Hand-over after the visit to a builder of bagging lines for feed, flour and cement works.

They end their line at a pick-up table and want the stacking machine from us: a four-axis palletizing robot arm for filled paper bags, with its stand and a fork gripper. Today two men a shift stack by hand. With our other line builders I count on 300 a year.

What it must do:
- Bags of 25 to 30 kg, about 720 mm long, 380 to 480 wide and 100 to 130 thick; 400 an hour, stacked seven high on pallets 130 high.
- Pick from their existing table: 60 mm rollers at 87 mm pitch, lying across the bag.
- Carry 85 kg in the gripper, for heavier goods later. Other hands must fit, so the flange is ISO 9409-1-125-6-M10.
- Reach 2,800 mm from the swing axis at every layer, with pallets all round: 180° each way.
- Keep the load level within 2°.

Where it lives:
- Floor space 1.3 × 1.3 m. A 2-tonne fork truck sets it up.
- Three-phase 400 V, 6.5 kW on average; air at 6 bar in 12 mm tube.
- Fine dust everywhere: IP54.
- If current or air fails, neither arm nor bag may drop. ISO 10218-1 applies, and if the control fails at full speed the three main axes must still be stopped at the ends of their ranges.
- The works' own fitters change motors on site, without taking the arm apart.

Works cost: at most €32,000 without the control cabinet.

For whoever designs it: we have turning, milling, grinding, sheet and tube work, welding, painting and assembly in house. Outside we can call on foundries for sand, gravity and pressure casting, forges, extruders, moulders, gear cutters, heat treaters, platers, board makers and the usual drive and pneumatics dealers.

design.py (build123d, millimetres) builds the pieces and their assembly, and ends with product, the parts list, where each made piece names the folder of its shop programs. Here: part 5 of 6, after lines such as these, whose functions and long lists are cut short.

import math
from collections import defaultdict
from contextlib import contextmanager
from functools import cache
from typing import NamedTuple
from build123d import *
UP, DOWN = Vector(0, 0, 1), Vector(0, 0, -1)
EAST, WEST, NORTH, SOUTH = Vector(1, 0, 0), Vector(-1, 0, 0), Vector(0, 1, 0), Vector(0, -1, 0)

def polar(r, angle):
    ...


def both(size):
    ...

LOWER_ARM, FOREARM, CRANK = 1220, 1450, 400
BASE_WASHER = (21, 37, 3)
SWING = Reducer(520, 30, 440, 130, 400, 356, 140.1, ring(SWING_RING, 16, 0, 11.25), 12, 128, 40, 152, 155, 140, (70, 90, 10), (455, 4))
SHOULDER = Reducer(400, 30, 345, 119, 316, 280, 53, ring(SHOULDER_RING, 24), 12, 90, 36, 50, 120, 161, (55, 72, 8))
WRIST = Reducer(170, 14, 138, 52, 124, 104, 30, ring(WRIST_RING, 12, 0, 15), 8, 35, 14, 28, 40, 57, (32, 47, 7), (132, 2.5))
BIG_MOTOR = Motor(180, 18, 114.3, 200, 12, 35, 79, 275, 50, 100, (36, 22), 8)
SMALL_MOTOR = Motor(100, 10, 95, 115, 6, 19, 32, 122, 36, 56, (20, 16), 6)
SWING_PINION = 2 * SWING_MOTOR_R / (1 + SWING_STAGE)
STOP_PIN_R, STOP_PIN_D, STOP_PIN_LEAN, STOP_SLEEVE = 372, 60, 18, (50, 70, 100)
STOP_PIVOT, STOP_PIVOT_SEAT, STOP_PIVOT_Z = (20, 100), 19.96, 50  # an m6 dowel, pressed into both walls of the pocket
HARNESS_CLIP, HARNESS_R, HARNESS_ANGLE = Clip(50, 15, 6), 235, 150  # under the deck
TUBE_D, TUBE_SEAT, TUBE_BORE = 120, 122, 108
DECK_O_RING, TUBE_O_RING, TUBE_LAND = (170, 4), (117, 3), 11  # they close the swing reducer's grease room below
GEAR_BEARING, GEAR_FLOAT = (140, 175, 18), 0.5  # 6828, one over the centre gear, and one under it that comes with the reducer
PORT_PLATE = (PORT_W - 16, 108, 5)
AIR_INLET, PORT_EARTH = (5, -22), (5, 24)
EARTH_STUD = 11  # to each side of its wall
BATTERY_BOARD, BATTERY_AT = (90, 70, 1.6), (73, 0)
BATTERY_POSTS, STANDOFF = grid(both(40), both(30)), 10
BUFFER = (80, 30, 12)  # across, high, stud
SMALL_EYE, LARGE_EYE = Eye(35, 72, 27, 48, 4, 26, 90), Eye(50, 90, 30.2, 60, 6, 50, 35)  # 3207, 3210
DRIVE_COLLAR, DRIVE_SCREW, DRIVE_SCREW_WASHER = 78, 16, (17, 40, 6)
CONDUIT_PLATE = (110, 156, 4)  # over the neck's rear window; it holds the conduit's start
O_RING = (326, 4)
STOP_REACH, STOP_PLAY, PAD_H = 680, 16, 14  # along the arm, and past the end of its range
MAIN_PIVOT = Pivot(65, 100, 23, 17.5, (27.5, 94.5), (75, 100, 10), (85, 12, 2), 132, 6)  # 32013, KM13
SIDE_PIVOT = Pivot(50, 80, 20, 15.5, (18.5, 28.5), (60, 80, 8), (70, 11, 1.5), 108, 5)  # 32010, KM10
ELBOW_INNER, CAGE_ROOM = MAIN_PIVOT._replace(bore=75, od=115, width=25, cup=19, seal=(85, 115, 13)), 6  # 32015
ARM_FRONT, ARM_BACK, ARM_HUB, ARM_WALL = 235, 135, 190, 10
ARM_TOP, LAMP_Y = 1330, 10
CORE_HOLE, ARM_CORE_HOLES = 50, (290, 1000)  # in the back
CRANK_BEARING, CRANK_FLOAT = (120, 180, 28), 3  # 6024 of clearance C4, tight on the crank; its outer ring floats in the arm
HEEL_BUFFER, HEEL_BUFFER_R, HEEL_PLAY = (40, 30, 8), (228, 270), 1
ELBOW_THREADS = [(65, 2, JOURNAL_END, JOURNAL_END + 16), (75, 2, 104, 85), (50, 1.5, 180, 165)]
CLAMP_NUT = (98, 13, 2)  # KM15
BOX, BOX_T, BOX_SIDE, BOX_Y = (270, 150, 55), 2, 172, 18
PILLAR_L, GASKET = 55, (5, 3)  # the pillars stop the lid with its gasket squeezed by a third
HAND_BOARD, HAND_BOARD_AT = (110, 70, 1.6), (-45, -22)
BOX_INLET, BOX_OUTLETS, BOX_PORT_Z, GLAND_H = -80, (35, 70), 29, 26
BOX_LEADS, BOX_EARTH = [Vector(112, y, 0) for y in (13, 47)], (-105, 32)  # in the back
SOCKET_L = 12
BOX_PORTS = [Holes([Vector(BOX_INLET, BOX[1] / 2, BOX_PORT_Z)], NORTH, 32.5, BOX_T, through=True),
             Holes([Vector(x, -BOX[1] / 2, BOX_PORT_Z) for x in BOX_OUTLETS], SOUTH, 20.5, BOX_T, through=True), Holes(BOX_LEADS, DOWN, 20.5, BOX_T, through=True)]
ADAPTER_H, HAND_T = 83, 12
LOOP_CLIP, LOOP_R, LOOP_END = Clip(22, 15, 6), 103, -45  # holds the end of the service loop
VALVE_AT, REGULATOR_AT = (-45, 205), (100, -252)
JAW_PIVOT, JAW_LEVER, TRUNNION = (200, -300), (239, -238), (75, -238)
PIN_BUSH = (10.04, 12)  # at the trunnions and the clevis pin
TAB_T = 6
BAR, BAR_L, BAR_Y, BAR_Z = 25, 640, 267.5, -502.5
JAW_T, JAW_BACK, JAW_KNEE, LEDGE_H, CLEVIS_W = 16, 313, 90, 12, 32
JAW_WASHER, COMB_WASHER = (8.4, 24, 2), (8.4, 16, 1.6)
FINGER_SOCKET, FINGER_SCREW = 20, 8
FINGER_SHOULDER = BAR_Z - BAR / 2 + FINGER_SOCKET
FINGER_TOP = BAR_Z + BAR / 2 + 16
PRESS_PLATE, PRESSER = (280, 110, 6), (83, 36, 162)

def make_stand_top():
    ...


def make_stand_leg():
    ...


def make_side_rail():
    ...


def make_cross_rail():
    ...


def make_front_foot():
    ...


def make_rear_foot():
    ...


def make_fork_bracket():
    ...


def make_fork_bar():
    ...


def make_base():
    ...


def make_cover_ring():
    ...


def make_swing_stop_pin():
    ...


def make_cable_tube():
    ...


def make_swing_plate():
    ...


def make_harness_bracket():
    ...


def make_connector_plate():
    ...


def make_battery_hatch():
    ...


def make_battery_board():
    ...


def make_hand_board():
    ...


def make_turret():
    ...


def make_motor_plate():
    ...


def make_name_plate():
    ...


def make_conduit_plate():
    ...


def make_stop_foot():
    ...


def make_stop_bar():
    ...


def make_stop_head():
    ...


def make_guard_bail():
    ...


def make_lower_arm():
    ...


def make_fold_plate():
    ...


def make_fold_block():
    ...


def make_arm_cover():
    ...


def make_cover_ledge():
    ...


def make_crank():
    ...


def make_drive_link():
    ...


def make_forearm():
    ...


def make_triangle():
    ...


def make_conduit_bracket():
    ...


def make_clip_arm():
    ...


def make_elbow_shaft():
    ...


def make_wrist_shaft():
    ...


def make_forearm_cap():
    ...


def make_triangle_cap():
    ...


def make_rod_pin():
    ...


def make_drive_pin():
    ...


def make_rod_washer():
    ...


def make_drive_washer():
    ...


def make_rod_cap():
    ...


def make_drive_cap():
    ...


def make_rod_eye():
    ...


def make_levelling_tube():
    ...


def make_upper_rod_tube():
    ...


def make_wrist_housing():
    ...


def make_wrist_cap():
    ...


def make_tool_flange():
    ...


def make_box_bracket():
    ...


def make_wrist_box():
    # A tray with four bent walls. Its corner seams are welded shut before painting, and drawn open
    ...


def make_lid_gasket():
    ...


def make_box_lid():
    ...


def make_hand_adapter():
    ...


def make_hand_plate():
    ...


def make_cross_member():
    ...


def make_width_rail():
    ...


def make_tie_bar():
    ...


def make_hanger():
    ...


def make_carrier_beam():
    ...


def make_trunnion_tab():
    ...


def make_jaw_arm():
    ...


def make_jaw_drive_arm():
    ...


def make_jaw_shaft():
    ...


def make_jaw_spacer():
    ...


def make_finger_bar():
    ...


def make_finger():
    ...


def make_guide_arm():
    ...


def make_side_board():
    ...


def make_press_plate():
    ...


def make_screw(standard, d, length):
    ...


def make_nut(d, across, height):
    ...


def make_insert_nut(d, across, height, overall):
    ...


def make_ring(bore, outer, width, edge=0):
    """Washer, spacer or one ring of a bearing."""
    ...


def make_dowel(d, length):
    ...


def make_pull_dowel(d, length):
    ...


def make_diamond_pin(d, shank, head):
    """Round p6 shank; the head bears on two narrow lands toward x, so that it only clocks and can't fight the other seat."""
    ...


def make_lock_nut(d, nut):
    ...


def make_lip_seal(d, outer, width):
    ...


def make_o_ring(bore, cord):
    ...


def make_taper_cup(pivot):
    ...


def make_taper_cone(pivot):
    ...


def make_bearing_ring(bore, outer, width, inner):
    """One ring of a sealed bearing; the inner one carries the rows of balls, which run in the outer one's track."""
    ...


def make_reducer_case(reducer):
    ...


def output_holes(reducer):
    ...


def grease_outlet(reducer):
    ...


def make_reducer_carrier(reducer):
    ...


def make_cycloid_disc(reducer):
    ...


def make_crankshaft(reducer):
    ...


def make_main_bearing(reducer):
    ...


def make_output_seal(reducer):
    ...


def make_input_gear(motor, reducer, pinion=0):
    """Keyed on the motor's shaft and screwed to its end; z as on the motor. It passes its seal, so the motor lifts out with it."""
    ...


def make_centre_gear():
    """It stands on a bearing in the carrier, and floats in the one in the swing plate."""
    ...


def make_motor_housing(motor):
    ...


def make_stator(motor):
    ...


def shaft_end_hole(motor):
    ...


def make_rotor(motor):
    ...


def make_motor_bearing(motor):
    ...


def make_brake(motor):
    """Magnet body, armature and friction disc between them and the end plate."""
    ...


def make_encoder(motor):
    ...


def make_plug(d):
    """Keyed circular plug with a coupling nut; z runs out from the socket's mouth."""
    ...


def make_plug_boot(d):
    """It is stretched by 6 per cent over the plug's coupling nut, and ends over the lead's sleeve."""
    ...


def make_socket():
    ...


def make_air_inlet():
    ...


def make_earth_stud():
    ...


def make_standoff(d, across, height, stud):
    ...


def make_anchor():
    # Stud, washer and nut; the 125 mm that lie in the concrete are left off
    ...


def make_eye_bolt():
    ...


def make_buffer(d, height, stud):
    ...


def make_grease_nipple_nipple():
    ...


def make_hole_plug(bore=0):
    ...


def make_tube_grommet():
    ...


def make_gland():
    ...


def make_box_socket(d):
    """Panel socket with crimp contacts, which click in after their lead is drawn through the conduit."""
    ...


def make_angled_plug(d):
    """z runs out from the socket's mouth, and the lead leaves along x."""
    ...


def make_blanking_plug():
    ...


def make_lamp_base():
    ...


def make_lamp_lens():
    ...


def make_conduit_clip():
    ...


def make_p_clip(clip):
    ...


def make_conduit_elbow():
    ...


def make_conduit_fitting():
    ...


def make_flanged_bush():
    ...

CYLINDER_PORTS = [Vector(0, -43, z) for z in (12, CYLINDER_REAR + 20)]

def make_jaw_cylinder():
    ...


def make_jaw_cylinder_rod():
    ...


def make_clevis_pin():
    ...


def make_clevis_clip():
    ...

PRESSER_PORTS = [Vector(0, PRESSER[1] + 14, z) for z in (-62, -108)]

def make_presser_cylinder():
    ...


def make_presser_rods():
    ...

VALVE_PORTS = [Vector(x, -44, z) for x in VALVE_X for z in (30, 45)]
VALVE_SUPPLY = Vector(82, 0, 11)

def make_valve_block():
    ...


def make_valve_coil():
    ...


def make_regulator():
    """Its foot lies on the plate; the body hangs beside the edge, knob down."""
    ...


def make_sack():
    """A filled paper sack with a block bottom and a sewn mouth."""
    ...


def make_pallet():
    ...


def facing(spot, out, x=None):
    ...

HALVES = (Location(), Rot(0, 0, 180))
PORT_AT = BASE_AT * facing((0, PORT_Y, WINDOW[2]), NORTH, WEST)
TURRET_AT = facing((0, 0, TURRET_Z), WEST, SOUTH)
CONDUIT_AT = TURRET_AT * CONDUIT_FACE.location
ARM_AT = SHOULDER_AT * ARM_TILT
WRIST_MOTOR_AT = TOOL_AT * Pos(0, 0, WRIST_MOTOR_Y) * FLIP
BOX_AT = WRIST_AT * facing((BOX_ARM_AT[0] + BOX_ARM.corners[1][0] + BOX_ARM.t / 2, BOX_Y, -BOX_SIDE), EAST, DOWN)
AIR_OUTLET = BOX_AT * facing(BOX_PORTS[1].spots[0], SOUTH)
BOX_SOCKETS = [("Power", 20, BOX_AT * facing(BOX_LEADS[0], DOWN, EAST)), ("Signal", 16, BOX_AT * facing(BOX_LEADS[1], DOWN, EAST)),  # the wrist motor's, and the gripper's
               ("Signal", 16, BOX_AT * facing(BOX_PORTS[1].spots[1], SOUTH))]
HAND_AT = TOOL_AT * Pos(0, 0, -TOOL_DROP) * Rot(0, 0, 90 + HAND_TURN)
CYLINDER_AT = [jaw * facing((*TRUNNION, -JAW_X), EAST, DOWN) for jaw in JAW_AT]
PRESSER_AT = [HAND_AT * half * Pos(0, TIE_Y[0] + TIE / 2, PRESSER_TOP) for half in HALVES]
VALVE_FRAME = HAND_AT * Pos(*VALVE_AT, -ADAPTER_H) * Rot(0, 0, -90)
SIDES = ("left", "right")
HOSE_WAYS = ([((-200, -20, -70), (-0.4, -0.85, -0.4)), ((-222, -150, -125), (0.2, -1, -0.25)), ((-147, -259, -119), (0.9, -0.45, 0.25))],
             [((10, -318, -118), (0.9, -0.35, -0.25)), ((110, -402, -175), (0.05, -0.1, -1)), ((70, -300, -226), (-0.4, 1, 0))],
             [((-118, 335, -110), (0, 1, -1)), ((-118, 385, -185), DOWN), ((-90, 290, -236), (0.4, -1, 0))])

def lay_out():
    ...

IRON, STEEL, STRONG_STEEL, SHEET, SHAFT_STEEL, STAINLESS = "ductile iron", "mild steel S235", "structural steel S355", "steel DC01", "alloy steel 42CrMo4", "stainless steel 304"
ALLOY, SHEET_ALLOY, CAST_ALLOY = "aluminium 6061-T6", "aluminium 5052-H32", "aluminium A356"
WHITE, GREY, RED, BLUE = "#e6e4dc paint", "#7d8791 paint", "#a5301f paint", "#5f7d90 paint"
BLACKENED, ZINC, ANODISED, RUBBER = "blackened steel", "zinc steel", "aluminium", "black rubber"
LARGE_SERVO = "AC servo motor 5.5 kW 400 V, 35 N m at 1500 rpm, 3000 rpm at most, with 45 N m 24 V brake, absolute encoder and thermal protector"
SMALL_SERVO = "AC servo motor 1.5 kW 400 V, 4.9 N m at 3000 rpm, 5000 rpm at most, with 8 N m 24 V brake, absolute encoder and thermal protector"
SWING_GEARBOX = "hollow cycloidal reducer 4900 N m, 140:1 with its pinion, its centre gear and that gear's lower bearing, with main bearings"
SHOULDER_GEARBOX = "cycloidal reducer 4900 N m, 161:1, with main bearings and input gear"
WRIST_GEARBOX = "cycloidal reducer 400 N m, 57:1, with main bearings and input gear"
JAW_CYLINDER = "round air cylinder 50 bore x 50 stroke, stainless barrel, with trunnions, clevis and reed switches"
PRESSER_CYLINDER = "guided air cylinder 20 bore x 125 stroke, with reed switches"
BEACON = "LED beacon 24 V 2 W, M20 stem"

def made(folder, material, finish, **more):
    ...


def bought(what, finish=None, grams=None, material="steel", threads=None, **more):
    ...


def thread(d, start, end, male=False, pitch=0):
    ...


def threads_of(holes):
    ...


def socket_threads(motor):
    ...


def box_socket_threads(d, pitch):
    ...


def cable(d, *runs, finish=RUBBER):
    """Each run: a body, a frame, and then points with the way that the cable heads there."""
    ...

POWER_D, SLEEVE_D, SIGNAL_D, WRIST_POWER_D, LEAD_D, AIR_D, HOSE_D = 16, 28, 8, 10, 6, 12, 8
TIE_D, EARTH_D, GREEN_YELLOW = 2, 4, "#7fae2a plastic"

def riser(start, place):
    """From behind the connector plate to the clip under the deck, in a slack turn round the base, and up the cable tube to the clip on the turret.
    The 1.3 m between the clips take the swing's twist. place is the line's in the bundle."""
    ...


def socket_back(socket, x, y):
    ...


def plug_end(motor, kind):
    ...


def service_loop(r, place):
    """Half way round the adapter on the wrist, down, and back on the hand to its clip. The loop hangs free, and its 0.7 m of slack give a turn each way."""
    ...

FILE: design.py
def conduit_lines():
    """What runs through the conduit: from the base to its start, and from its end to the box's sockets, board and earth stud; then on to motor and gripper."""
    # Each line's length inside the conduit is not drawn
    lines = [(WRIST_POWER_D, socket_back(1, 0, -18), (10, -14), (7, 0)), (SIGNAL_D, socket_back(1, 0, 18), (18, -6), (0.5, -8.5)),
             (SIGNAL_D, socket_back(1, 0, 0), (18, 3), (0.5, 8.5)), (AIR_D, (*AIR_INLET, PORT_PLATE[2] - 16), (7.5, -2), (-6.5, 0)),
             (EARTH_D, (*PORT_EARTH, PORT_PLATE[2] - EARTH_STUD), (16, 11), (7.5, -7.3))]
    feeds = [cable(d, *riser(back, place), ("turret", CONDUIT_AT, ((u + 12, v + 4, -85), (-0.3, 0, 1)), ((u, v, -12), UP), ((u, v, CONDUIT_PLATE[2] + 12), UP)), finish=GREEN_YELLOW if d == EARTH_D else RUBBER)
             for d, back, place, (u, v) in lines]

    def inlet(x, z):
        return "wrist", BOX_AT, ((BOX_INLET + x, BOX[1] / 2 - 12, BOX_PORT_Z + z), SOUTH)

    def plugged(k):
        _, d, at = BOX_SOCKETS[k]
        return "wrist", at, ((2 * d, 0, SOCKET_L + d), EAST)

    air, signal = BOX_PORTS[1].spots
    board = Vector(*HAND_BOARD_AT, BOX_T + STANDOFF + HAND_BOARD[2] + 7)
    sizes, back = (WRIST_POWER_D, SIGNAL_D), BOX_T + 8
    motor = [cable(d, inlet(6, z), ("wrist", BOX_AT, (spot + (-44, 0, 46), EAST), (spot + UP * back, DOWN))) for d, z, spot in zip(sizes, both(5)[::-1], BOX_LEADS)]
    motor += [cable(d, plugged(k), ("wrist", BOX_AT, (spot + (80, 42, -52), (0, 0.7, -0.7))), ("wrist", WRIST_MOTOR_AT, plug_end(SMALL_MOTOR, k))) for k, (d, spot) in enumerate(zip(sizes, BOX_LEADS))]
    return [*feeds, *motor,
            cable(SIGNAL_D, inlet(-6, -6), ("wrist", BOX_AT, (board + (-20, 31, 0), SOUTH))),
            cable(SIGNAL_D, ("wrist", BOX_AT, (board + (51, 0, 0), EAST), (signal + NORTH * back, SOUTH))),
            cable(SIGNAL_D, ("wrist", BOX_SOCKETS[2][2], (UP * (SOCKET_L + 2.4 * BOX_SOCKETS[2][1]), UP)), ("wrist", HAND_AT, ((32, -129, -50), (0.85, 0.5, 0))), *service_loop(110, 6),
                  ("hand", HAND_AT, ((76, -136, -67), (0.7, -0.7, 0.15)), ((136, -133, -57), (0.65, 0.75, 0)), ((160, 0, -62), NORTH), ((72, 180, -52), (-0.7, 0.7, 0.1))), ("hand", VALVE_FRAME, ((0, 62, 41), SOUTH))),
            cable(AIR_D, inlet(-5, 6), ("wrist", AIR_OUTLET, (DOWN * 9, UP), (UP * GLAND_H, UP)), ("wrist", HAND_AT, ((5, -116, -38), (1, 0.3, 0))), *service_loop(97, -4),
                  ("hand", HAND_AT, ((60, -142, -72), (0.5, -0.85, 0)), ((192, -240, -68), SOUTH), ((REGULATOR_AT[0] + 38, REGULATOR_AT[1] - 44, 10 - ADAPTER_H), WEST))),
            cable(EARTH_D, inlet(-6, 0), ("wrist", BOX_AT, ((*BOX_EARTH, BOX_T + EARTH_STUD), DOWN)), finish=GREEN_YELLOW)]


def earth_lead():
    return cable(EARTH_D, ("stand", PORT_AT, (socket_back(0, 9, 22), DOWN), ((-30, 26, -52), EAST), ((*PORT_EARTH, PORT_PLATE[2] - EARTH_STUD), UP)), finish=GREEN_YELLOW)

def lamp_lead():
    return cable(LEAD_D, *riser(socket_back(1, 10, 0), (7, 18)), ("turret", TURRET_AT, ((-10, 330, -55), NORTH), ((-120, 640, -55), NORTH), ((10, 945, -40), (1, 0.3, 0.1))),
                 ("lower arm", ARM_AT, ((ARM_CORE_HOLES[0], ARM_BACK + 8, 0), SOUTH), ((ARM_CORE_HOLES[0], ARM_BACK - 12, 0), SOUTH), ((400, 90, 0), EAST), ((LOWER_ARM - 20, 90, 0), EAST),
                  ((LOWER_ARM + 62, 36, 0), (0.5, -1, 0)), ((ARM_TOP - 16, LAMP_Y, 0), EAST)))


def battery_lead():
    """Its slack lets the hatch come out."""
    board = (BATTERY_AT[0] - 32, 0, PORT_PLATE[2] - STANDOFF - BATTERY_BOARD[2] - 7)
    return cable(LEAD_D, ("stand", PORT_AT, (board, DOWN), ((95, -25, -60), (1, -0.3, -0.3)), ((100, -42, -115), WEST), ((-10, -25, -95), (-0.6, 0.5, 0.6)), (socket_back(1, 10, 18), UP)))


def hoses():
    """Two for each cylinder: across the near end and round the right side, or round the left side."""
    across, right, left = HOSE_WAYS
    lines = []
    for k, port in enumerate(VALVE_PORTS[::-1]):
        side, n = 1 - k // 4, k % 4
        if side:
            way = [(Vector(p) + (0, 0, 9 * n - 13.5), w) for p, w in across] + [(Vector(p) + (9 * n - 13.5, 0, 0), w) for p, w in right]
        else:
            way = [(Vector(p) + (13.5 - 9 * n, 0, 0), w) for p, w in left]
        if n < 2:
            end = [("hand", PRESSER_AT[side], (PRESSER_PORTS[n], SOUTH))]
        else:
            y = TRUNNION[0] + CYLINDER_PORTS[n - 2].Z
            end = [("hand", HAND_AT * HALVES[side], ((-70 - 9 * n, 190, -245), (0, -1, -0.2)), ((-151, y + 6, -316), (-1, -0.25, 0))), (f"{SIDES[side]} cylinder", CYLINDER_AT[side], (CYLINDER_PORTS[n - 2], NORTH))]
        lines.append(cable(HOSE_D, ("hand", VALVE_FRAME, (port, SOUTH), (port + (28 * (2 * side - 1), -38, -3), (2 * side - 1, -0.3, -0.25))), ("hand", HAND_AT, *way), *end))
    supply = [((-78, 78, -68), (-1, -0.6, 0.15))] + [(Vector(p) + (0, 0, 24), w) for p, w in across] + [((REGULATOR_AT[0] - 38, REGULATOR_AT[1] - 44, 10 - ADAPTER_H), EAST)]
    return [*lines, cable(10, ("hand", VALVE_FRAME, (VALVE_SUPPLY, EAST)), ("hand", HAND_AT, *supply))]


def hose_ties():
    """Nylon ties, drawn tight round the hoses that lie side by side."""
    across, right, left = HOSE_WAYS
    ties = []
    for spots, side, ends in ((across, UP, (-13.5, 24)), (right[1:] + left, EAST, both(13.5))):
        for spot, way in spots:
            way = Vector(way).normalized()
            round_ends = [(Vector(ends[k % 6 < 3], 0) + Vector(*polar(3 * TIE_D, angle)), Vector(*polar(1, angle + 90))) for k, angle in enumerate((-90, 0, 90, 90, 180, 270, 270))]
            ties.append(cable(TIE_D, ("hand", HAND_AT * facing(spot, way, side - way * side.dot(way)), *round_ends), finish="black plastic"))
    return ties


def switch_leads():
    """From the valve block's terminals to the four cylinders' reed switches and the pressure switch; the spare length is tied in a coil."""
    spare = [(Vector(-100, 405, -96 - 2 * k) + Vector(*polar(36, 90 * k)), Vector(*polar(1, 90 * k + 90))) for k in range(11)]
    leads = [cable(LEAD_D, ("hand", VALVE_FRAME, ((-24, 62, 41), NORTH)), ("hand", HAND_AT, ((52, 262, -50), (-0.1, 1, -0.3)), *spare, ((-130, 300, -215), (0.1, -0.6, -0.6)), ((-110, 120, -250), SOUTH)),
                   ("left cylinder", CYLINDER_AT[0], ((-26, 0, -75), EAST)))]
    leads.append(cable(LEAD_D, ("hand", VALVE_FRAME, ((24, 62, 41), NORTH)), ("hand", HAND_AT, ((102, 186, -98), DOWN), ((105, 125, -232), (0.3, -1, -0.4))), ("right cylinder", CYLINDER_AT[1], ((-26, 0, -75), EAST))))
    slot = (20, PRESSER[1], -45), SOUTH
    leads.append(cable(LEAD_D, ("hand", VALVE_FRAME, ((-36, 62, 41), NORTH)), ("hand", HAND_AT, ((78, 236, -88), (0, -0.2, -1)), ((45, 185, -150), (-0.3, -0.2, -1))), ("hand", PRESSER_AT[0], slot)))
    across = (140, 100, -56), (0.5, -1, 0)
    leads.append(cable(LEAD_D, ("hand", VALVE_FRAME, ((12, 62, 41), NORTH)), ("hand", HAND_AT, across, ((150, -90, -52), (-0.4, -1, 0)), ((88, -182, -92), (-0.3, -0.2, -1)), ((10, -190, -180), (-1, 0.2, -0.7))), ("hand", PRESSER_AT[1], slot)))
    leads.append(cable(LEAD_D, ("hand", VALVE_FRAME, ((36, 62, 41), NORTH)), ("hand", HAND_AT, ((140, 90, -50), across[1]), ((150, -110, -50), (-0.2, -1, 0)), ((REGULATOR_AT[0], REGULATOR_AT[1] - 22, 22 - ADAPTER_H), SOUTH))))
    return leads


if __name__ == "__main__":
    plan = lay_out()
    places = plan.places
    assembly = Compound(children=[
        *[at * make_front_foot() for at in places["Front foot"]],  # Front foot
        *[at * make_rear_foot() for at in places["Rear foot"]],  # Rear foot
        *[at * make_stand_leg() for at in places["Stand leg"]],  # Stand leg
        *[at * make_side_rail() for at in places["Side rail"]],  # Side rail
        *[at * make_cross_rail() for at in places["Cross rail"]],  # Cross rail
        *[at * make_stand_top() for at in places["Stand top"]],  # Stand top
        *[at * make_fork_bracket() for at in places["Fork bracket"]],  # Fork bracket
        *[at * make_fork_bar() for at in places["Fork bar"]],  # Fork bar
        *[at * make_base() for at in places["Base"]],  # Base
        *[at * make_cover_ring() for at in places["Cover ring"]],  # Cover ring
        *[at * make_swing_stop_pin() for at in places["Swing stop pin"]],  # Swing stop pin
        *[at * make_cable_tube() for at in places["Cable tube"]],  # Cable tube
        *[at * make_swing_plate() for at in places["Swing plate"]],  # Swing plate
        *[at * make_harness_bracket() for at in places["Harness bracket"]],  # Harness bracket
        *[at * make_connector_plate() for at in places["Connector plate"]],  # Connector plate
        *[at * make_battery_hatch() for at in places["Battery hatch"]],  # Battery hatch
        *[at * make_battery_board() for at in places["Battery board"]],  # Battery board
        *[at * make_turret() for at in places["Turret"]],  # Turret
        *[at * make_motor_plate() for at in places["Motor plate"]],  # Motor plate
        *[at * make_conduit_plate() for at in places["Conduit plate"]],  # Conduit plate
        *[at * make_name_plate() for at in places["Name plate"]],  # Name plate
        *[at * make_guard_bail() for at in places["Guard bail"]],  # Guard bail
        *[at * make_stop_foot() for at in places["Stop foot"]],  # Stop foot
        *[at * make_stop_bar() for at in places["Stop bar"]],  # Stop bar
        *[at * make_stop_head() for at in places["Stop head"]],  # Stop head
        *[at * make_lower_arm() for at in places["Lower arm"]],  # Lower arm
        *[at * make_arm_cover() for at in places["Arm cover"]],  # Arm cover
        *[at * make_cover_ledge() for at in places["Cover ledge"]],  # Cover ledge
        *[at * make_fold_plate() for at in places["Fold plate"]],  # Fold plate
        *[at * make_fold_block() for at in places["Fold block"]],  # Fold block
        *[at * make_crank() for at in places["Crank"]],  # Crank
        *[at * make_drive_link() for at in places["Drive link"]],  # Drive link
        *[at * make_drive_pin() for at in places["Drive pin"]],  # Drive pin
        *[at * make_drive_washer() for at in places["Drive washer"]],  # Drive washer
        *[at * make_drive_cap() for at in places["Drive cap"]],  # Drive cap
        *[at * make_elbow_shaft() for at in places["Elbow shaft"]],  # Elbow shaft
        *[at * make_forearm() for at in places["Forearm"]],  # Forearm
        *[at * make_forearm_cap() for at in places["Forearm cap"]],  # Forearm cap
        *[at * make_triangle() for at in places["Triangle"]],  # Triangle
        *[at * make_triangle_cap() for at in places["Triangle cap"]],  # Triangle cap
        *[at * make_conduit_bracket() for at in places["Conduit bracket"]],  # Conduit bracket
        *[at * make_clip_arm() for at in places["Clip arm"]],  # Clip arm
        *[at * make_levelling_tube() for at in places["Levelling tube"]],  # Levelling tube
        *[at * make_upper_rod_tube() for at in places["Upper rod tube"]],  # Upper rod tube
        *[at * make_rod_eye() for at in places["Rod eye"]],  # Rod eye
        *[at * make_rod_pin() for at in places["Rod pin"]],  # Rod pin
        *[at * make_rod_washer() for at in places["Rod washer"]],  # Rod washer
        *[at * make_rod_cap() for at in places["Rod cap"]],  # Rod cap
        *[at * make_wrist_housing() for at in places["Wrist housing"]],  # Wrist housing
        *[at * make_wrist_shaft() for at in places["Wrist shaft"]],  # Wrist shaft
        *[at * make_wrist_cap() for at in places["Wrist cap"]],  # Wrist cap
        *[at * make_tool_flange() for at in places["Tool flange"]],  # Tool flange
        *[at * make_box_bracket() for at in places["Box bracket"]],  # Box bracket
        *[at * make_wrist_box() for at in places["Wrist box"]],  # Wrist box
        *[at * make_box_lid() for at in places["Box lid"]],  # Box lid
        *[at * make_hand_board() for at in places["Hand board"]],  # Hand board
        *[at * make_hand_adapter() for at in places["Hand adapter"]],  # Hand adapter
        *[at * make_hand_plate() for at in places["Hand plate"]],  # Hand plate
        *[at * make_cross_member() for at in places["Cross member"]],  # Cross member
        *[at * make_width_rail() for at in places["Width rail"]],  # Width rail
        *[at * make_tie_bar() for at in places["Tie bar"]],  # Tie bar
        *[at * make_hanger() for at in places["Hanger"]],  # Hanger
        *[at * make_carrier_beam() for at in places["Carrier beam"]],  # Carrier beam
        *[at * make_trunnion_tab() for at in places["Trunnion tab"]],  # Trunnion tab
        *[at * make_guide_arm() for at in places["Guide arm"]],  # Guide arm
        *[at * make_side_board() for at in places["Side board"]],  # Side board
        *[at * make_press_plate() for at in places["Press plate"]],  # Press plate
        *[at * make_jaw_arm() for at in places["Jaw arm"]],  # Jaw arm
        *[at * make_jaw_drive_arm() for at in places["Jaw drive arm"]],  # Jaw drive arm
        *[at * make_finger_bar() for at in places["Finger bar"]],  # Finger bar
        *[at * make_jaw_shaft() for at in places["Jaw shaft"]],  # Jaw shaft
        *[at * make_jaw_spacer() for at in places["Jaw spacer"]],  # Jaw spacer
        *[at * make_finger() for at in places["Finger"]],  # Finger
        *[at * make_motor_housing(BIG_MOTOR) for at in places["Large motor housing"]],  # Large motor housing
        *[at * make_stator(BIG_MOTOR) for at in places["Large stator"]],  # Large stator
        *[at * make_rotor(BIG_MOTOR) for at in places["Large rotor"]],  # Large rotor
        *[at * make_brake(BIG_MOTOR) for at in places["Large brake"]],  # Large brake
        *[at * make_encoder(BIG_MOTOR) for at in places["Large encoder"]],  # Large encoder
        *[at * make_motor_bearing(BIG_MOTOR) for at in places["Large motor bearing"]],  # Large motor bearing
        *[at * make_plug(BIG_MOTOR.plugs[0]) for at in places["Large power plug"]],  # Large power plug
        *[at * make_plug(BIG_MOTOR.plugs[1]) for at in places["Large encoder plug"]],  # Large encoder plug
        *[at * make_plug_boot(BIG_MOTOR.plugs[0]) for at in places["Power plug boot"]],  # Power plug boot
        *[at * make_plug_boot(BIG_MOTOR.plugs[1]) for at in places["Encoder plug boot"]],  # Encoder plug boot
        *[at * make_motor_housing(SMALL_MOTOR) for at in places["Small motor housing"]],  # Small motor housing
        *[at * make_stator(SMALL_MOTOR) for at in places["Small stator"]],  # Small stator
        *[at * make_rotor(SMALL_MOTOR) for at in places["Small rotor"]],  # Small rotor
        *[at * make_brake(SMALL_MOTOR) for at in places["Small brake"]],  # Small brake
        *[at * make_encoder(SMALL_MOTOR) for at in places["Small encoder"]],  # Small encoder
        *[at * make_motor_bearing(SMALL_MOTOR) for at in places["Small motor bearing"]],  # Small motor bearing
        *[at * make_plug(SMALL_MOTOR.plugs[0]) for at in places["Small power plug"]],  # Small power plug
        *[at * make_plug(SMALL_MOTOR.plugs[1]) for at in places["Small encoder plug"]],  # Small encoder plug
        *[at * make_reducer_case(SWING) for at in places["Swing reducer case"]],  # Swing reducer case
        *[at * make_main_bearing(SWING) for at in places["Swing main bearing"]],  # Swing main bearing
        *[at * make_output_seal(SWING) for at in places["Swing output seal"]],  # Swing output seal
        *[at * make_reducer_carrier(SWING) for at in places["Swing reducer carrier"]],  # Swing reducer carrier
        *[at * make_cycloid_disc(SWING) for at in places["Swing cycloid disc"]],  # Swing cycloid disc
        *[at * make_crankshaft(SWING) for at in places["Swing crankshaft"]],  # Swing crankshaft
        *[at * make_reducer_case(SHOULDER) for at in places["Shoulder reducer case"]],  # Shoulder reducer case
        *[at * make_main_bearing(SHOULDER) for at in places["Shoulder main bearing"]],  # Shoulder main bearing
        *[at * make_output_seal(SHOULDER) for at in places["Shoulder output seal"]],  # Shoulder output seal
        *[at * make_reducer_carrier(SHOULDER) for at in places["Shoulder reducer carrier"]],  # Shoulder reducer carrier
        *[at * make_cycloid_disc(SHOULDER) for at in places["Shoulder cycloid disc"]],  # Shoulder cycloid disc
        *[at * make_crankshaft(SHOULDER) for at in places["Shoulder crankshaft"]],  # Shoulder crankshaft
        *[at * make_reducer_case(WRIST) for at in places["Wrist reducer case"]],  # Wrist reducer case
        *[at * make_main_bearing(WRIST) for at in places["Wrist main bearing"]],  # Wrist main bearing
        *[at * make_output_seal(WRIST) for at in places["Wrist output seal"]],  # Wrist output seal
        *[at * make_reducer_carrier(WRIST) for at in places["Wrist reducer carrier"]],  # Wrist reducer carrier
        *[at * make_cycloid_disc(WRIST) for at in places["Wrist cycloid disc"]],  # Wrist cycloid disc
        *[at * make_crankshaft(WRIST) for at in places["Wrist crankshaft"]],  # Wrist crankshaft
        *[at * make_centre_gear() for at in places["Centre gear"]],  # Centre gear
        *[at * make_ring(GEAR_BEARING[0] + 0.06, *GEAR_BEARING[1:], 1) for at in places["Centre gear bearing"]],  # Centre gear bearing
        *[at * make_input_gear(BIG_MOTOR, SWING, SWING_PINION) for at in places["Swing pinion"]],  # Swing pinion
        *[at * make_input_gear(BIG_MOTOR, SHOULDER) for at in places["Shoulder input gear"]],  # Shoulder input gear
        *[at * make_input_gear(SMALL_MOTOR, WRIST) for at in places["Wrist input gear"]],  # Wrist input gear
        *[at * make_lip_seal(TUBE_D, 140, 12) for at in places["Tube seal"]],  # Tube seal
        *[at * make_lip_seal(*SWING.seal) for at in places["Swing input seal"]],  # Swing input seal
        *[at * make_lip_seal(*SHOULDER.seal) for at in places["Input seal"]],  # Input seal
        *[at * make_lip_seal(*WRIST.seal) for at in places["Wrist input seal"]],  # Wrist input seal
        *[at * make_lip_seal(*MAIN_PIVOT.seal) for at in places["Forearm seal"]],  # Forearm seal
        *[at * make_lip_seal(*ELBOW_INNER.seal) for at in places["Elbow seal"]],  # Elbow seal
        *[at * make_lip_seal(*SIDE_PIVOT.seal) for at in places["Triangle seal"]],  # Triangle seal
        *[at * make_o_ring(*O_RING) for at in places["Shoulder O-ring"]],  # Shoulder O-ring
        *[at * make_o_ring(*SWING.o_ring) for at in places["Swing O-ring"]],  # Swing O-ring
        *[at * make_o_ring(*WRIST.o_ring) for at in places["Wrist O-ring"]],  # Wrist O-ring
        *[at * make_o_ring(*DECK_O_RING) for at in places["Deck O-ring"]],  # Deck O-ring
        *[at * make_o_ring(*TUBE_O_RING) for at in places["Tube O-ring"]],  # Tube O-ring
        *[at * make_tube_grommet() for at in places["Tube grommet"]],  # Tube grommet
        *[at * make_taper_cup(MAIN_PIVOT) for at in places["Forearm bearing cup"]],  # Forearm bearing cup
        *[at * make_taper_cone(MAIN_PIVOT) for at in places["Forearm bearing cone"]],  # Forearm bearing cone
        *[at * make_taper_cup(ELBOW_INNER) for at in places["Elbow bearing cup"]],  # Elbow bearing cup
        *[at * make_taper_cone(ELBOW_INNER) for at in places["Elbow bearing cone"]],  # Elbow bearing cone
        *[at * make_lock_nut(MAIN_PIVOT.bore, MAIN_PIVOT.nut) for at in places["Forearm lock nut"]],  # Forearm lock nut
        *[at * make_taper_cup(SIDE_PIVOT) for at in places["Triangle bearing cup"]],  # Triangle bearing cup
        *[at * make_taper_cone(SIDE_PIVOT) for at in places["Triangle bearing cone"]],  # Triangle bearing cone
        *[at * make_lock_nut(SIDE_PIVOT.bore, SIDE_PIVOT.nut) for at in places["Triangle lock nut"]],  # Triangle lock nut
        *[at * make_lock_nut(ELBOW_THREADS[1][0], CLAMP_NUT) for at in places["Elbow lock nut"]],  # Elbow lock nut
        *[at * make_bearing_ring(*SMALL_EYE[:3], False) for at in places["Rod bearing outer ring"]],  # Rod bearing outer ring
        *[at * make_bearing_ring(*SMALL_EYE[:3], True) for at in places["Rod bearing inner ring"]],  # Rod bearing inner ring
        *[at * make_bearing_ring(*LARGE_EYE[:3], False) for at in places["Drive bearing outer ring"]],  # Drive bearing outer ring
        *[at * make_bearing_ring(*LARGE_EYE[:3], True) for at in places["Drive bearing inner ring"]],  # Drive bearing inner ring
        *[at * make_bearing_ring(*GEAR_BEARING, False) for at in places["Gear bearing outer ring"]],  # Gear bearing outer ring
        *[at * make_bearing_ring(*GEAR_BEARING, True) for at in places["Gear bearing inner ring"]],  # Gear bearing inner ring
        *[at * make_bearing_ring(*CRANK_BEARING, False) for at in places["Crank bearing outer ring"]],  # Crank bearing outer ring
        *[at * make_bearing_ring(*CRANK_BEARING, True) for at in places["Crank bearing inner ring"]],  # Crank bearing inner ring
        *[at * make_anchor() for at in places["Floor anchor"]],  # Floor anchor
        *[at * make_eye_bolt() for at in places["Eye bolt"]],  # Eye bolt
        *[at * make_ring(*BASE_WASHER) for at in places["Base washer"]],  # Base washer
        *[at * make_dowel(12, 30) for at in places["Turret dowel"]],  # Turret dowel
        *[at * make_dowel(10, 20) for at in places["Adapter dowel"]],  # Adapter dowel
        *[at * make_dowel(16, 40) for at in places["Stop dowel"]],  # Stop dowel
        *[at * make_diamond_pin(12, 17, 13) for at in places["Turret diamond pin"]],  # Turret diamond pin
        *[at * make_diamond_pin(10, 10, 10) for at in places["Tool diamond pin"]],  # Tool diamond pin
        *[at * make_diamond_pin(8, 10, 10) for at in places["Carrier diamond pin"]],  # Carrier diamond pin
        *[at * make_socket() for at in places["Base socket"]],  # Base socket
        *[at * make_air_inlet() for at in places["Air inlet"]],  # Air inlet
        *[at * make_earth_stud() for at in places["Earth stud"]],  # Earth stud
        *[at * make_nut(6, 10, 5.2) for at in places["Earth nut"]],  # Earth nut
        *[at * make_nut(3, 5.5, 2.4) for at in places["Board nut with thread lock"]],  # Board nut with thread lock
        *[at * make_nut(4, 7, 3.2) for at in places["Pillar nut with thread lock"]],  # Pillar nut with thread lock
        *[at * make_lid_gasket() for at in places["Lid gasket"]],  # Lid gasket
        *[at * make_conduit_fitting() for at in places["Conduit fitting"]],  # Conduit fitting
        *[at * make_standoff(3, 5.5, STANDOFF, 6) for at in places["Board standoff"]],  # Board standoff
        *[at * make_standoff(4, 7, PILLAR_L, 6) for at in places["Lid pillar"]],  # Lid pillar
        *[at * make_buffer(50, PAD_H, 10) for at in places["Stop pad"]],  # Stop pad
        *[at * make_grease_nipple_nipple() for at in places["Grease nipple"]],  # Grease nipple
        *[at * make_buffer(*BUFFER) for at in places["Buffer"]],  # Buffer
        *[at * make_buffer(*HEEL_BUFFER) for at in places["Heel buffer"]],  # Heel buffer
        *[at * make_ring(*DRIVE_SCREW_WASHER) for at in places["Drive pin washer"]],  # Drive pin washer
        *[at * make_ring(*STOP_SLEEVE, 1) for at in places["Stop sleeve"]],  # Stop sleeve
        *[at * make_pull_dowel(*STOP_PIVOT) for at in places["Stop pivot"]],  # Stop pivot
        *[at * make_hole_plug() for at in places["Hole plug"]],  # Hole plug
        *[at * make_blanking_plug() for at in places["Blanking plug"]],  # Blanking plug
        *[at * make_hole_plug(6.5) for at in places["Lead plug"]],  # Lead plug
        *[at * make_lamp_base() for at in places["Lamp base"]],  # Lamp base
        *[at * make_lamp_lens() for at in places["Lamp lens"]],  # Lamp lens
        *[at * make_conduit_clip() for at in places["Conduit clip"]],  # Conduit clip
        *[at * make_p_clip(HARNESS_CLIP) for at in places["Harness clip"]],  # Harness clip
        *[at * make_p_clip(LOOP_CLIP) for at in places["Loop clip"]],  # Loop clip
        *[at * make_conduit_elbow() for at in places["Conduit elbow"]],  # Conduit elbow
        *[at * make_nut(32, 38, 7) for at in places["Conduit nut"]],  # Conduit nut
        *[at * make_gland() for at in places["Cable gland"]],  # Cable gland
        *[at * make_box_socket(20) for at in places["Power socket"]],  # Power socket
        *[at * make_box_socket(16) for at in places["Signal socket"]],  # Signal socket
        *[at * make_angled_plug(20) for at in places["Power angled plug"]],  # Power angled plug
        *[at * make_angled_plug(16) for at in places["Signal angled plug"]],  # Signal angled plug
        *[at * make_plug(16) for at in places["Gripper plug"]],  # Gripper plug
        *[at * make_nut(20, 26, 6) for at in places["Gland nut"]],  # Gland nut
        *[at * make_clevis_clip() for at in places["Clevis clip"]],  # Clevis clip
        *[at * make_flanged_bush() for at in places["Jaw bush"]],  # Jaw bush
        *[at * make_ring(*PIN_BUSH, TAB_T, 0.2) for at in places["Trunnion bush"]],  # Trunnion bush
        *[at * make_ring(*PIN_BUSH, JAW_T - 1, 0.2) for at in places["Lever bush"]],  # Lever bush
        *[at * make_ring(*JAW_WASHER) for at in places["Jaw washer"]],  # Jaw washer
        *[at * make_ring(*COMB_WASHER) for at in places["Comb washer"]],  # Comb washer
        *[at * make_insert_nut(8, 13, 6.8, 9.2) for at in places["Comb nut"]],  # Comb nut
        *[at * make_insert_nut(FINGER_SCREW, 13, 6.8, 9.2) for at in places["Finger nut"]],  # Finger nut
        *[at * make_jaw_cylinder() for at in places["Jaw cylinder"]],  # Jaw cylinder
        *[at * make_jaw_cylinder_rod() for at in places["Jaw cylinder rod"]],  # Jaw cylinder rod
        *[at * make_clevis_pin() for at in places["Clevis pin"]],  # Clevis pin
        *[at * make_presser_cylinder() for at in places["Presser cylinder"]],  # Presser cylinder
        *[at * make_presser_rods() for at in places["Presser rods"]],  # Presser rods
        *[at * make_valve_block() for at in places["Valve block"]],  # Valve block
        *[at * make_valve_coil() for at in places["Valve coil"]],  # Valve coil
        *[at * make_regulator() for at in places["Regulator"]],  # Regulator
        *[at * make_pallet() for at in places["Pallet"]],  # Pallet
        *[at * make_sack() for at in places["Sack"]],  # Sack
        *[at * make_screw("ISO7380", 3, 6) for at in places["Button screw M3x6"]],  # Button screw M3x6
        *[at * make_screw("ISO7380", 4, 8) for at in places["Button screw M4x8"]],  # Button screw M4x8
        *[at * make_screw("ISO7380", 5, 12) for at in places["Button screw M5x12"]],  # Button screw M5x12
        *[at * make_screw("ISO4762", 3, 6) for at in places["Cap screw M3x6"]],  # Cap screw M3x6
        *[at * make_screw("ISO4762", 4, 8) for at in places["Cap screw M4x8"]],  # Cap screw M4x8
        *[at * make_screw("ISO4762", 5, 10) for at in places["Cap screw M5x10 with thread lock"]],  # Cap screw M5x10 with thread lock
        *[at * make_screw("ISO4762", 5, 16) for at in places["Cap screw M5x16"]],  # Cap screw M5x16
        *[at * make_screw("ISO4762", 5, 30) for at in places["Cap screw M5x30"]],  # Cap screw M5x30
        *[at * make_screw("ISO4762", 5, 45) for at in places["Cap screw M5x45"]],  # Cap screw M5x45
        *[at * make_screw("ISO4762", 6, 10) for at in places["Cap screw M6x10 with thread lock"]],  # Cap screw M6x10 with thread lock
        *[at * make_screw("ISO4762", 6, 10) for at in places["Cap screw M6x10 with thread sealant"]],  # Cap screw M6x10 with thread sealant
        *[at * make_screw("ISO4762", 6, 16) for at in places["Cap screw M6x16 with thread lock"]],  # Cap screw M6x16 with thread lock
        *[at * make_screw("ISO4762", 6, 16) for at in places["Cap screw M6x16"]],  # Cap screw M6x16
        *[at * make_screw("ISO4762", 6, 20) for at in places["Cap screw M6x20"]],  # Cap screw M6x20
        *[at * make_screw("ISO4762", 6, 25) for at in places["Cap screw M6x25 with thread sealant"]],  # Cap screw M6x25 with thread sealant
        *[at * make_screw("ISO4762", 8, 16) for at in places["Cap screw M8x16 with thread lock"]],  # Cap screw M8x16 with thread lock
        *[at * make_screw("ISO4762", 8, 20) for at in places["Cap screw M8x20 with thread lock"]],  # Cap screw M8x20 with thread lock
        *[at * make_screw("ISO4762", 8, 25) for at in places["Cap screw M8x25"]],  # Cap screw M8x25
        *[at * make_screw("ISO4762", 8, 30) for at in places["Cap screw M8x30"]],  # Cap screw M8x30
        *[at * make_screw("ISO4762", 8, 40) for at in places["Cap screw M8x40"]],  # Cap screw M8x40
        *[at * make_screw("ISO4762", 8, 75) for at in places["Cap screw M8x75"]],  # Cap screw M8x75
        *[at * make_screw("ISO4762", 8, 85) for at in places["Cap screw M8x85"]],  # Cap screw M8x85
        *[at * make_screw("ISO4762", 10, 16) for at in places["Cap screw M10x16 with thread sealant"]],  # Cap screw M10x16 with thread sealant
        *[at * make_screw("ISO4762", 10, 20) for at in places["Cap screw M10x20 with thread lock"]],  # Cap screw M10x20 with thread lock
        *[at * make_screw("ISO4762", 10, 25) for at in places["Cap screw M10x25"]],  # Cap screw M10x25
        *[at * make_screw("ISO4762", 10, 35) for at in places["Cap screw M10x35"]],  # Cap screw M10x35
        *[at * make_screw("ISO4762", 10, 90) for at in places["Cap screw M10x90"]],  # Cap screw M10x90
        *[at * make_screw("ISO4762", 10, 110) for at in places["Cap screw M10x110"]],  # Cap screw M10x110
        *[at * make_screw("ISO4762", 12, 35) for at in places["Cap screw M12x35 with thread sealant"]],  # Cap screw M12x35 with thread sealant
        *[at * make_screw("ISO4762", 12, 50) for at in places["Cap screw M12x50"]],  # Cap screw M12x50
        *[at * make_screw("ISO4762", 12, 65) for at in places["Cap screw M12x65"]],  # Cap screw M12x65
        *[at * make_screw("ISO4762", 12, 140) for at in places["Cap screw M12x140"]],  # Cap screw M12x140
        *[at * make_screw("ISO4762", 16, 45) for at in places["Cap screw M16x45"]],  # Cap screw M16x45
        *[at * make_screw("ISO4762", 16, 50) for at in places["Cap screw M16x50"]],  # Cap screw M16x50
        *[at * make_screw("ISO4762", 16, 50) for at in places["Cap screw M16x50 with thread lock"]],  # Cap screw M16x50 with thread lock
        *[at * make_screw("ISO4762", 16, 120) for at in places["Cap screw M16x120 with thread lock"]],  # Cap screw M16x120 with thread lock
        *[at * make_screw("ISO4762", 16, 55) for at in places["Cap screw M16x55"]],  # Cap screw M16x55
        *[at * make_screw("ISO4762", 16, 130) for at in places["Cap screw M16x130 with thread sealant"]],  # Cap screw M16x130 with thread sealant
        *[at * make_screw("ISO4762", 20, 50) for at in places["Cap screw M20x50"]],  # Cap screw M20x50
        *[at * make_screw("ISO10642", 5, 16) for at in places["Countersunk screw M5x16"]],  # Countersunk screw M5x16
        *[at * make_screw("ISO10642", 6, 16) for at in places["Countersunk screw M6x16"]],  # Countersunk screw M6x16
        *[at * make_screw("ISO10642", 6, 20) for at in places["Countersunk screw M6x20 with thread lock"]],  # Countersunk screw M6x20 with thread lock
        *[at * make_screw("ISO10642", 8, 20) for at in places["Countersunk screw M8x20 with thread lock"]],  # Countersunk screw M8x20 with thread lock
        *[at * make_screw("ISO10642", 10, 40) for at in places["Countersunk screw M10x40"]],  # Countersunk screw M10x40
        *[at * make_screw("ISO10642", 12, 35) for at in places["Countersunk screw M12x35 with thread lock"]],  # Countersunk screw M12x35 with thread lock
        *[at * make_screw("ISO10642", 12, 90) for at in places["Countersunk screw M12x90 with thread lock"]],  # Countersunk screw M12x90 with thread lock
    ])
    product = {
        "name": "Four-axis sack palletizing robot arm with fork gripper",
        "yearly": 300,
        "pieces": {
            "Front foot": made("front_foot", STEEL, GREY),
            "Rear foot": made("rear_foot", STEEL, GREY),
            "Stand leg": made("stand_leg", STEEL, GREY),
            "Side rail": made("side_rail", STEEL, GREY),
            "Cross rail": made("cross_rail", STEEL, GREY),
            "Stand top": made("stand_top", STEEL, GREY),
            "Fork bracket": made("fork_bracket", STRONG_STEEL, RED),
            "Fork bar": made("fork_bar", STRONG_STEEL, RED),
            "Base": made("base", IRON, WHITE),
            "Cover ring": made("cover_ring", STEEL, WHITE),
            "Swing stop pin": made("swing_stop_pin", STRONG_STEEL, ZINC),
            "Cable tube": made("cable_tube", STEEL, BLACKENED),
            "Swing plate": made("swing_plate", IRON, WHITE),
            "Harness bracket": made("harness_bracket", STEEL, ZINC),
            "Connector plate": made("connector_plate", STEEL, WHITE),
            "Battery hatch": made("battery_hatch", STEEL, WHITE),
            "Battery board": made("battery_board", "FR4", "green plastic"),
            "Turret": made("turret", IRON, WHITE),
            "Motor plate": made("motor_plate", STEEL, WHITE),
            "Conduit plate": made("conduit_plate", STEEL, WHITE),
            "Name plate": made("name_plate", SHEET_ALLOY, "#3c4350 paint"),
            "Guard bail": made("guard_bail", STEEL, "#56625f paint"),
            "Stop foot": made("stop_foot", STRONG_STEEL, WHITE),
            "Stop bar": made("stop_bar", STRONG_STEEL, WHITE),
            "Stop head": made("stop_head", STEEL, WHITE),
            "Lower arm": made("lower_arm", IRON, WHITE),
            "Arm cover": made("arm_cover", STEEL, WHITE),
            "Cover ledge": made("cover_ledge", STEEL, WHITE),
            "Fold plate": made("fold_plate", STRONG_STEEL, WHITE),
            "Fold block": made("fold_block", STEEL, WHITE),
            "Crank": made("crank", IRON, WHITE),
            "Drive link": made("drive_link", IRON, WHITE),
            "Drive pin": made("drive_pin", SHAFT_STEEL, BLACKENED),
            "Drive washer": made("drive_washer", SHAFT_STEEL, BLACKENED),
            "Drive cap": made("drive_cap", ALLOY, WHITE),
            "Elbow shaft": made("elbow_shaft", SHAFT_STEEL, BLACKENED),
            "Forearm": made("forearm", CAST_ALLOY, WHITE),
            "Forearm cap": made("forearm_cap", ALLOY, WHITE),
            "Triangle": made("triangle", CAST_ALLOY, WHITE),
            "Triangle cap": made("triangle_cap", ALLOY, WHITE),
            "Conduit bracket": made("conduit_bracket", STEEL, WHITE),
            "Clip arm": made("clip_arm", STEEL, WHITE),
            "Levelling tube": made("levelling_tube", STEEL, WHITE),
            "Upper rod tube": made("upper_rod_tube", STEEL, WHITE),
            "Rod eye": made("rod_eye", STEEL, WHITE),
            "Rod pin": made("rod_pin", SHAFT_STEEL, BLACKENED),
            "Rod washer": made("rod_washer", SHAFT_STEEL, BLACKENED),
            "Rod cap": made("rod_cap", ALLOY, WHITE),
            "Wrist housing": made("wrist_housing", CAST_ALLOY, WHITE),
            "Wrist shaft": made("wrist_shaft", SHAFT_STEEL, BLACKENED),
            "Wrist cap": made("wrist_cap", ALLOY, "#c3c8d2 paint"),
            "Tool flange": made("tool_flange", SHAFT_STEEL, ZINC),
            "Box bracket": made("box_bracket", STEEL, BLUE),
            "Wrist box": made("wrist_box", SHEET, BLUE),
            "Box lid": made("box_lid", SHEET, BLUE),
            "Hand board": made("hand_board", "FR4", "green plastic"),
            "Hand adapter": made("hand_adapter", ALLOY, ANODISED),
            "Hand plate": made("hand_plate", ALLOY, ANODISED),
            "Cross member": made("cross_member", ALLOY, ANODISED),
            "Width rail": made("width_rail", ALLOY, ANODISED),
            "Tie bar": made("tie_bar", ALLOY, ANODISED),
            "Hanger": made("hanger", ALLOY, ANODISED),
            "Carrier beam": made("carrier_beam", ALLOY, ANODISED),
            "Trunnion tab": made("trunnion_tab", ALLOY, ANODISED),
            "Guide arm": made("guide_arm", ALLOY, ANODISED),
            "Side board": made("side_board", SHEET_ALLOY, ANODISED),
            "Press plate": made("press_plate", ALLOY, ANODISED),
            "Jaw arm": made("jaw_arm", ALLOY, ANODISED),
            "Jaw drive arm": made("jaw_drive_arm", ALLOY, ANODISED),
            "Finger bar": made("finger_bar", ALLOY, ANODISED),
            "Jaw shaft": made("jaw_shaft", STAINLESS, "stainless steel"),
            "Jaw spacer": made("jaw_spacer", "acetal (POM)", "black plastic"),
            "Finger": made("finger", STAINLESS, "stainless steel", threads=[thread(FINGER_SCREW, Vector(BAR_Y, FINGER_TOP), Vector(BAR_Y, FINGER_SHOULDER), True)]),
            "Large motor housing": bought(LARGE_SERVO, "black paint", 6200, "aluminium", socket_threads(BIG_MOTOR)),
            "Large stator": bought(LARGE_SERVO, "copper", 10500),
            "Large rotor": bought(LARGE_SERVO, "steel", 6800, threads=threads_of(shaft_end_hole(BIG_MOTOR))),
            "Large brake": bought(LARGE_SERVO, "zinc steel", 3600),
            "Large encoder": bought(LARGE_SERVO, "black plastic", 300, "PC"),
            "Large motor bearing": bought(LARGE_SERVO, "steel", 350),
            "Large power plug": bought("keyed circular plug, 4 power and 2 brake contacts, 46 A 500 V", "black paint", 160, "aluminium", [thread(BIG_MOTOR.plugs[0], -0.3 * BIG_MOTOR.plugs[0], 0, pitch=1.5)]),
            "Large encoder plug": bought("keyed circular plug, 10 signal contacts, M22", "black paint", 50, "aluminium", [thread(BIG_MOTOR.plugs[1], -0.3 * BIG_MOTOR.plugs[1], 0, pitch=1)]),
            "Power plug boot": bought("rubber boot for a 44 mm plug", RUBBER, 70, "rubber CR"),

            "Encoder plug boot": bought("rubber boot for a 30 mm plug", RUBBER, 35, "rubber CR"),
            "Small motor housing": bought(SMALL_SERVO, "black paint", 900, "aluminium", socket_threads(SMALL_MOTOR)),
            "Small stator": bought(SMALL_SERVO, "copper", 1700),
            "Small rotor": bought(SMALL_SERVO, "steel", 900, threads=threads_of(shaft_end_hole(SMALL_MOTOR))),
            "Small brake": bought(SMALL_SERVO, "zinc steel", 550),
            "Small encoder": bought(SMALL_SERVO, "black plastic", 150, "PC"),
            "Small motor bearing": bought(SMALL_SERVO, "steel", 60),
            "Small power plug": bought("keyed circular plug, 4 power and 2 brake contacts, 23 A 500 V", "black paint", 45, "aluminium", [thread(SMALL_MOTOR.plugs[0], -0.3 * SMALL_MOTOR.plugs[0], 0, pitch=1.5)]),
            "Small encoder plug": bought("keyed circular plug, 10 signal contacts, M16", "black paint", 25, "aluminium", [thread(SMALL_MOTOR.plugs[1], -0.3 * SMALL_MOTOR.plugs[1], 0, pitch=1)]),
            "Swing reducer case": bought(SWING_GEARBOX, "steel", 33000),
            "Swing main bearing": bought(SWING_GEARBOX, "steel", 4600),
            "Swing output seal": bought("radial shaft seal 356x400x8, NBR", RUBBER, 400, "rubber NBR"),
            "Swing reducer carrier": bought(SWING_GEARBOX, "steel", 43000, threads=threads_of(output_holes(SWING)) + threads_of(grease_outlet(SWING))),
            "Swing cycloid disc": bought(SWING_GEARBOX, "steel", 9200),
            "Swing crankshaft": bought(SWING_GEARBOX, "steel", 1500),
            "Shoulder reducer case": bought(SHOULDER_GEARBOX, "steel", 17500),
            "Shoulder main bearing": bought(SHOULDER_GEARBOX, "steel", 3000),
            "Shoulder output seal": bought("radial shaft seal 280x316x8, NBR", RUBBER, 300, "rubber NBR"),
            "Shoulder reducer carrier": bought(SHOULDER_GEARBOX, "steel", 25000),
            "Shoulder cycloid disc": bought(SHOULDER_GEARBOX, "steel", 6500),
            "Shoulder crankshaft": bought(SHOULDER_GEARBOX, "steel", 1450),
            "Wrist reducer case": bought(WRIST_GEARBOX, "steel", 1700),
            "Wrist main bearing": bought(WRIST_GEARBOX, "steel", 220),
            "Wrist output seal": bought("radial shaft seal 104x124x4, NBR", RUBBER, 30, "rubber NBR"),
            "Wrist reducer carrier": bought(WRIST_GEARBOX, "steel", 1950, threads=threads_of(output_holes(WRIST)) + threads_of(grease_outlet(WRIST))),
            "Wrist cycloid disc": bought(WRIST_GEARBOX, "steel", 370),
            "Wrist crankshaft": bought(WRIST_GEARBOX, "steel", 110),
            "Centre gear": bought(SWING_GEARBOX, "steel", 8300),
            "Centre gear bearing": bought(SWING_GEARBOX, "steel", 900),
            "Swing pinion": bought(SWING_GEARBOX, "steel", 900),
            "Shoulder input gear": bought(SHOULDER_GEARBOX, "steel", 650),
            "Wrist input gear": bought(WRIST_GEARBOX, "steel", 90),
            "Tube seal": bought("radial shaft seal DIN 3760 120x140x12, NBR", RUBBER, 70, "rubber NBR"),
            "Swing input seal": bought("radial shaft seal DIN 3760 70x90x10, NBR", RUBBER, 38, "rubber NBR"),
            "Input seal": bought("radial shaft seal DIN 3760 55x72x8, NBR", RUBBER, 22, "rubber NBR"),
            "Wrist input seal": bought("radial shaft seal DIN 3760 32x47x7, NBR", RUBBER, 11, "rubber NBR"),
            "Forearm seal": bought("radial shaft seal DIN 3760 75x100x10, NBR", RUBBER, 48, "rubber NBR"),
            "Elbow seal": bought("radial shaft seal 85x115x13, NBR", RUBBER, 85, "rubber NBR"),
            "Triangle seal": bought("radial shaft seal DIN 3760 60x80x8, NBR", RUBBER, 26, "rubber NBR"),
            "Shoulder O-ring": bought("ORING 326x4"),
            "Swing O-ring": bought("ORING 455x4"),
            "Wrist O-ring": bought("ORING 132x2.5"),
            "Deck O-ring": bought("ORING 170x4"),
            "Tube O-ring": bought("ORING 117x3"),
            "Tube grommet": bought("edge grommet for a 108 bore", RUBBER, 45, "rubber NBR"),
            "Forearm bearing cup": bought("taper roller bearing 32013 65x100x23", "steel", 230),
            "Forearm bearing cone": bought("taper roller bearing 32013 65x100x23", "steel", 390),
            "Elbow bearing cup": bought("taper roller bearing 32015 75x115x25", "steel", 310),
            "Elbow bearing cone": bought("taper roller bearing 32015 75x115x25", "steel", 600),
            "Forearm lock nut": bought("self-locking slotted nut KM13 M65x2", "steel", 210, threads=[thread(MAIN_PIVOT.bore, 0, MAIN_PIVOT.nut[1], pitch=MAIN_PIVOT.nut[2])]),
            "Triangle bearing cup": bought("taper roller bearing 32010 50x80x20", "steel", 140),
            "Triangle bearing cone": bought("taper roller bearing 32010 50x80x20", "steel", 230),
            "Triangle lock nut": bought("self-locking slotted nut KM10 M50x1.5", "steel", 140, threads=[thread(SIDE_PIVOT.bore, 0, SIDE_PIVOT.nut[1], pitch=SIDE_PIVOT.nut[2])]),
            "Elbow lock nut": bought("self-locking slotted nut KM15 M75x2", BLACKENED, 280, threads=[thread(ELBOW_THREADS[1][0], 0, CLAMP_NUT[1], pitch=CLAMP_NUT[2])]),
            "Rod bearing outer ring": bought("double-row angular contact ball bearing 3207-2RS 35x72x27", "steel", 220),
            "Rod bearing inner ring": bought("double-row angular contact ball bearing 3207-2RS 35x72x27", "steel", 220),
            "Drive bearing outer ring": bought("double-row angular contact ball bearing 3210-2RS 50x90x30.2", "steel", 340),
            "Drive bearing inner ring": bought("double-row angular contact ball bearing 3210-2RS 50x90x30.2", "steel", 340),
            "Gear bearing outer ring": bought("ball bearing 6828 140x175x18", "steel", 450),
            "Gear bearing inner ring": bought("ball bearing 6828 140x175x18", "steel", 450),
            "Crank bearing outer ring": bought("ball bearing 6024-2RS/C4 120x180x28", "steel", 1050),
            "Crank bearing inner ring": bought("ball bearing 6024-2RS/C4 120x180x28", "steel", 1050),
            "Floor anchor": bought("floor anchor M16 with nut and washer", ZINC, 150),
            "Eye bolt": bought("eye bolt DIN 580 M16", ZINC, 300, threads=[thread(16, 0, -22, True)]),
            "Base washer": bought("ISO7089 M20"),
            "Turret dowel": bought("ISO2338 12x30"),
            "Adapter dowel": bought("ISO2338 10x20"),
            "Stop dowel": bought("ISO2338 16x40"),
            "Turret diamond pin": bought("diamond dowel pin 12x30, hardened and ground", "steel", 22),
            "Tool diamond pin": bought("diamond dowel pin 10x20, hardened and ground", "steel", 10),
            "Carrier diamond pin": bought("diamond dowel pin 8x20, hardened and ground", "steel", 7),
            "Base socket": bought("heavy-duty bulkhead socket, size 10B, keyed, with three contact modules, up to 40 A 690 V", "grey paint", 180, "aluminium"),
            "Air inlet": bought("bulkhead push-in union for 12 mm tube, M20x1.5", "chrome", 60, "brass", [thread(20, 0, -16, True, 1.5)]),
            "Earth stud": bought("earth stud M6 with serrated collar and ring lug", ZINC, 7, threads=[thread(6, 0, -EARTH_STUD, True)]),
            "Earth nut": bought("ISO4032 M6"),
            "Board nut with thread lock": bought("ISO4032 M3"),
            "Pillar nut with thread lock": bought("ISO4032 M4"),
            "Lid gasket": bought("self-adhesive EPDM foam strip 5x3", RUBBER, 2, "foam"),
            "Conduit fitting": bought("straight fitting for 48 mm conduit, M32x1.5", "black plastic", 45, "PA6", [thread(32, 0, -12, True, 1.5)]),
            "Board standoff": bought("hexagon standoff M3x10, male and female", "brass", 2, "brass", [thread(3, 0, -6, True), thread(3, STANDOFF, STANDOFF - 8)]),
            "Lid pillar": bought("hexagon standoff M4x55, male and female", ZINC, 18, threads=[thread(4, 0, -6, True), thread(4, PILLAR_L, PILLAR_L - 8)]),
            "Stop pad": bought("polyurethane stop buffer 50x14 with M10 stud", RUBBER, 55, "TPU", [thread(10, 0, -14, True)]),
            "Grease nipple": bought("grease nipple M6, DIN 71412 A, straight", ZINC, 3.1, threads=[thread(6, 0, -5.5, True)]),
            "Buffer": bought("polyurethane stop buffer 80x30 with M12 stud", RUBBER, 270, "TPU", [thread(BUFFER[2], 0, -1.4 * BUFFER[2], True)]),
            "Heel buffer": bought("polyurethane stop buffer 40x30 with M8 stud", RUBBER, 65, "TPU", [thread(HEEL_BUFFER[2], 0, -1.4 * HEEL_BUFFER[2], True)]),
            "Drive pin washer": bought("heavy washer DIN 7349 M16, 17x40x6, hardened", BLACKENED, 48),
            "Stop sleeve": bought("polyurethane buffer sleeve 50x70x100", RUBBER, 225, "TPU"),
            "Stop pivot": bought("hardened dowel pin with extraction thread ISO 8735 20x100", "steel", 235),
            "Hole plug": bought("snap-in hole plug 50", "#e6e4dc plastic", 8, "LDPE"),
            "Blanking plug": bought("snap-in blanking plug for a 22 x 30 cut-out, IP54", "black plastic", 2, "LDPE"),
            "Lead plug": bought("snap-in grommet plug 50 for a 6 mm lead", "#e6e4dc plastic", 8, "LDPE"),
            "Lamp base": bought(BEACON, "dark grey plastic", 90, "PC", [thread(20, 0, -18, True, 1.5)]),
            "Lamp lens": bought(BEACON, "white plastic", 70, "PC"),
            "Conduit clip": bought("sliding clip with foot for 48 mm conduit", "black plastic", 35, "PA6"),
            "Harness clip": bought("cushioned harness clamp 50 mm with a long foot for M6", ZINC, 28),
            "Loop clip": bought("cushioned harness clamp 22 mm with a long foot for M6", ZINC, 15),
            "Conduit elbow": bought("elbow for 48 mm conduit, M32x1.5", "black plastic", 90, "PA6", [thread(32, 0, -12, True, 1.5)]),
            "Conduit nut": bought("gland lock nut M32x1.5", "black plastic", 6, "PA6", [thread(32, 0, 7, pitch=1.5)]),
            "Cable gland": bought("cable gland M20x1.5, 6 to 12 mm", "black plastic", 10, "PA6", [thread(20, 0, -BOX_T - 8, True, 1.5)]),
            "Power socket": bought("keyed circular panel socket, 4 power and 2 brake contacts, 23 A 500 V", "chrome", 35, "brass", box_socket_threads(20, 1.5)),
            "Signal socket": bought("keyed circular panel socket, 12 signal contacts, M16", "chrome", 30, "brass", box_socket_threads(16, 1)),
            "Power angled plug": bought("keyed angled plug, 4 power and 2 brake contacts, 23 A 500 V", "black paint", 50, "aluminium", [thread(20, -6, 0, pitch=1.5)]),
            "Signal angled plug": bought("keyed angled plug, 12 signal contacts, M16", "black paint", 28, "aluminium", [thread(16, -4.8, 0, pitch=1)]),
            "Gripper plug": bought("keyed circular plug, 12 signal contacts, M16", "black paint", 25, "aluminium", [thread(16, -4.8, 0, pitch=1)]),
            "Gland nut": bought("gland lock nut M20x1.5", "black plastic", 2, "PA6", [thread(20, 0, 6, pitch=1.5)]),
            "Clevis clip": bought("DIN6799 8"),
            "Jaw bush": bought("flanged composite bush 20x23x11.5", "bronze", 12),
            "Trunnion bush": bought("dry sleeve bush 10x12x6", "bronze", 1.6),
            "Lever bush": bought("dry sleeve bush 10x12x15", "bronze", 4),
            "Jaw washer": bought("large washer ISO 7093 M8", ZINC, 6),
            "Comb washer": bought("ISO7089 M8"),
            "Comb nut": bought("ISO7040 M8"),
            "Finger nut": bought("ISO7040 M8"),
            "Jaw cylinder": bought(JAW_CYLINDER, "stainless steel", 1150, "stainless steel"),
            "Jaw cylinder rod": bought(JAW_CYLINDER, "chrome", 680),
            "Clevis pin": bought("clevis pin 10x32 with groove", ZINC, 26),
            "Presser cylinder": bought(PRESSER_CYLINDER, "aluminium", 1000, "aluminium"),
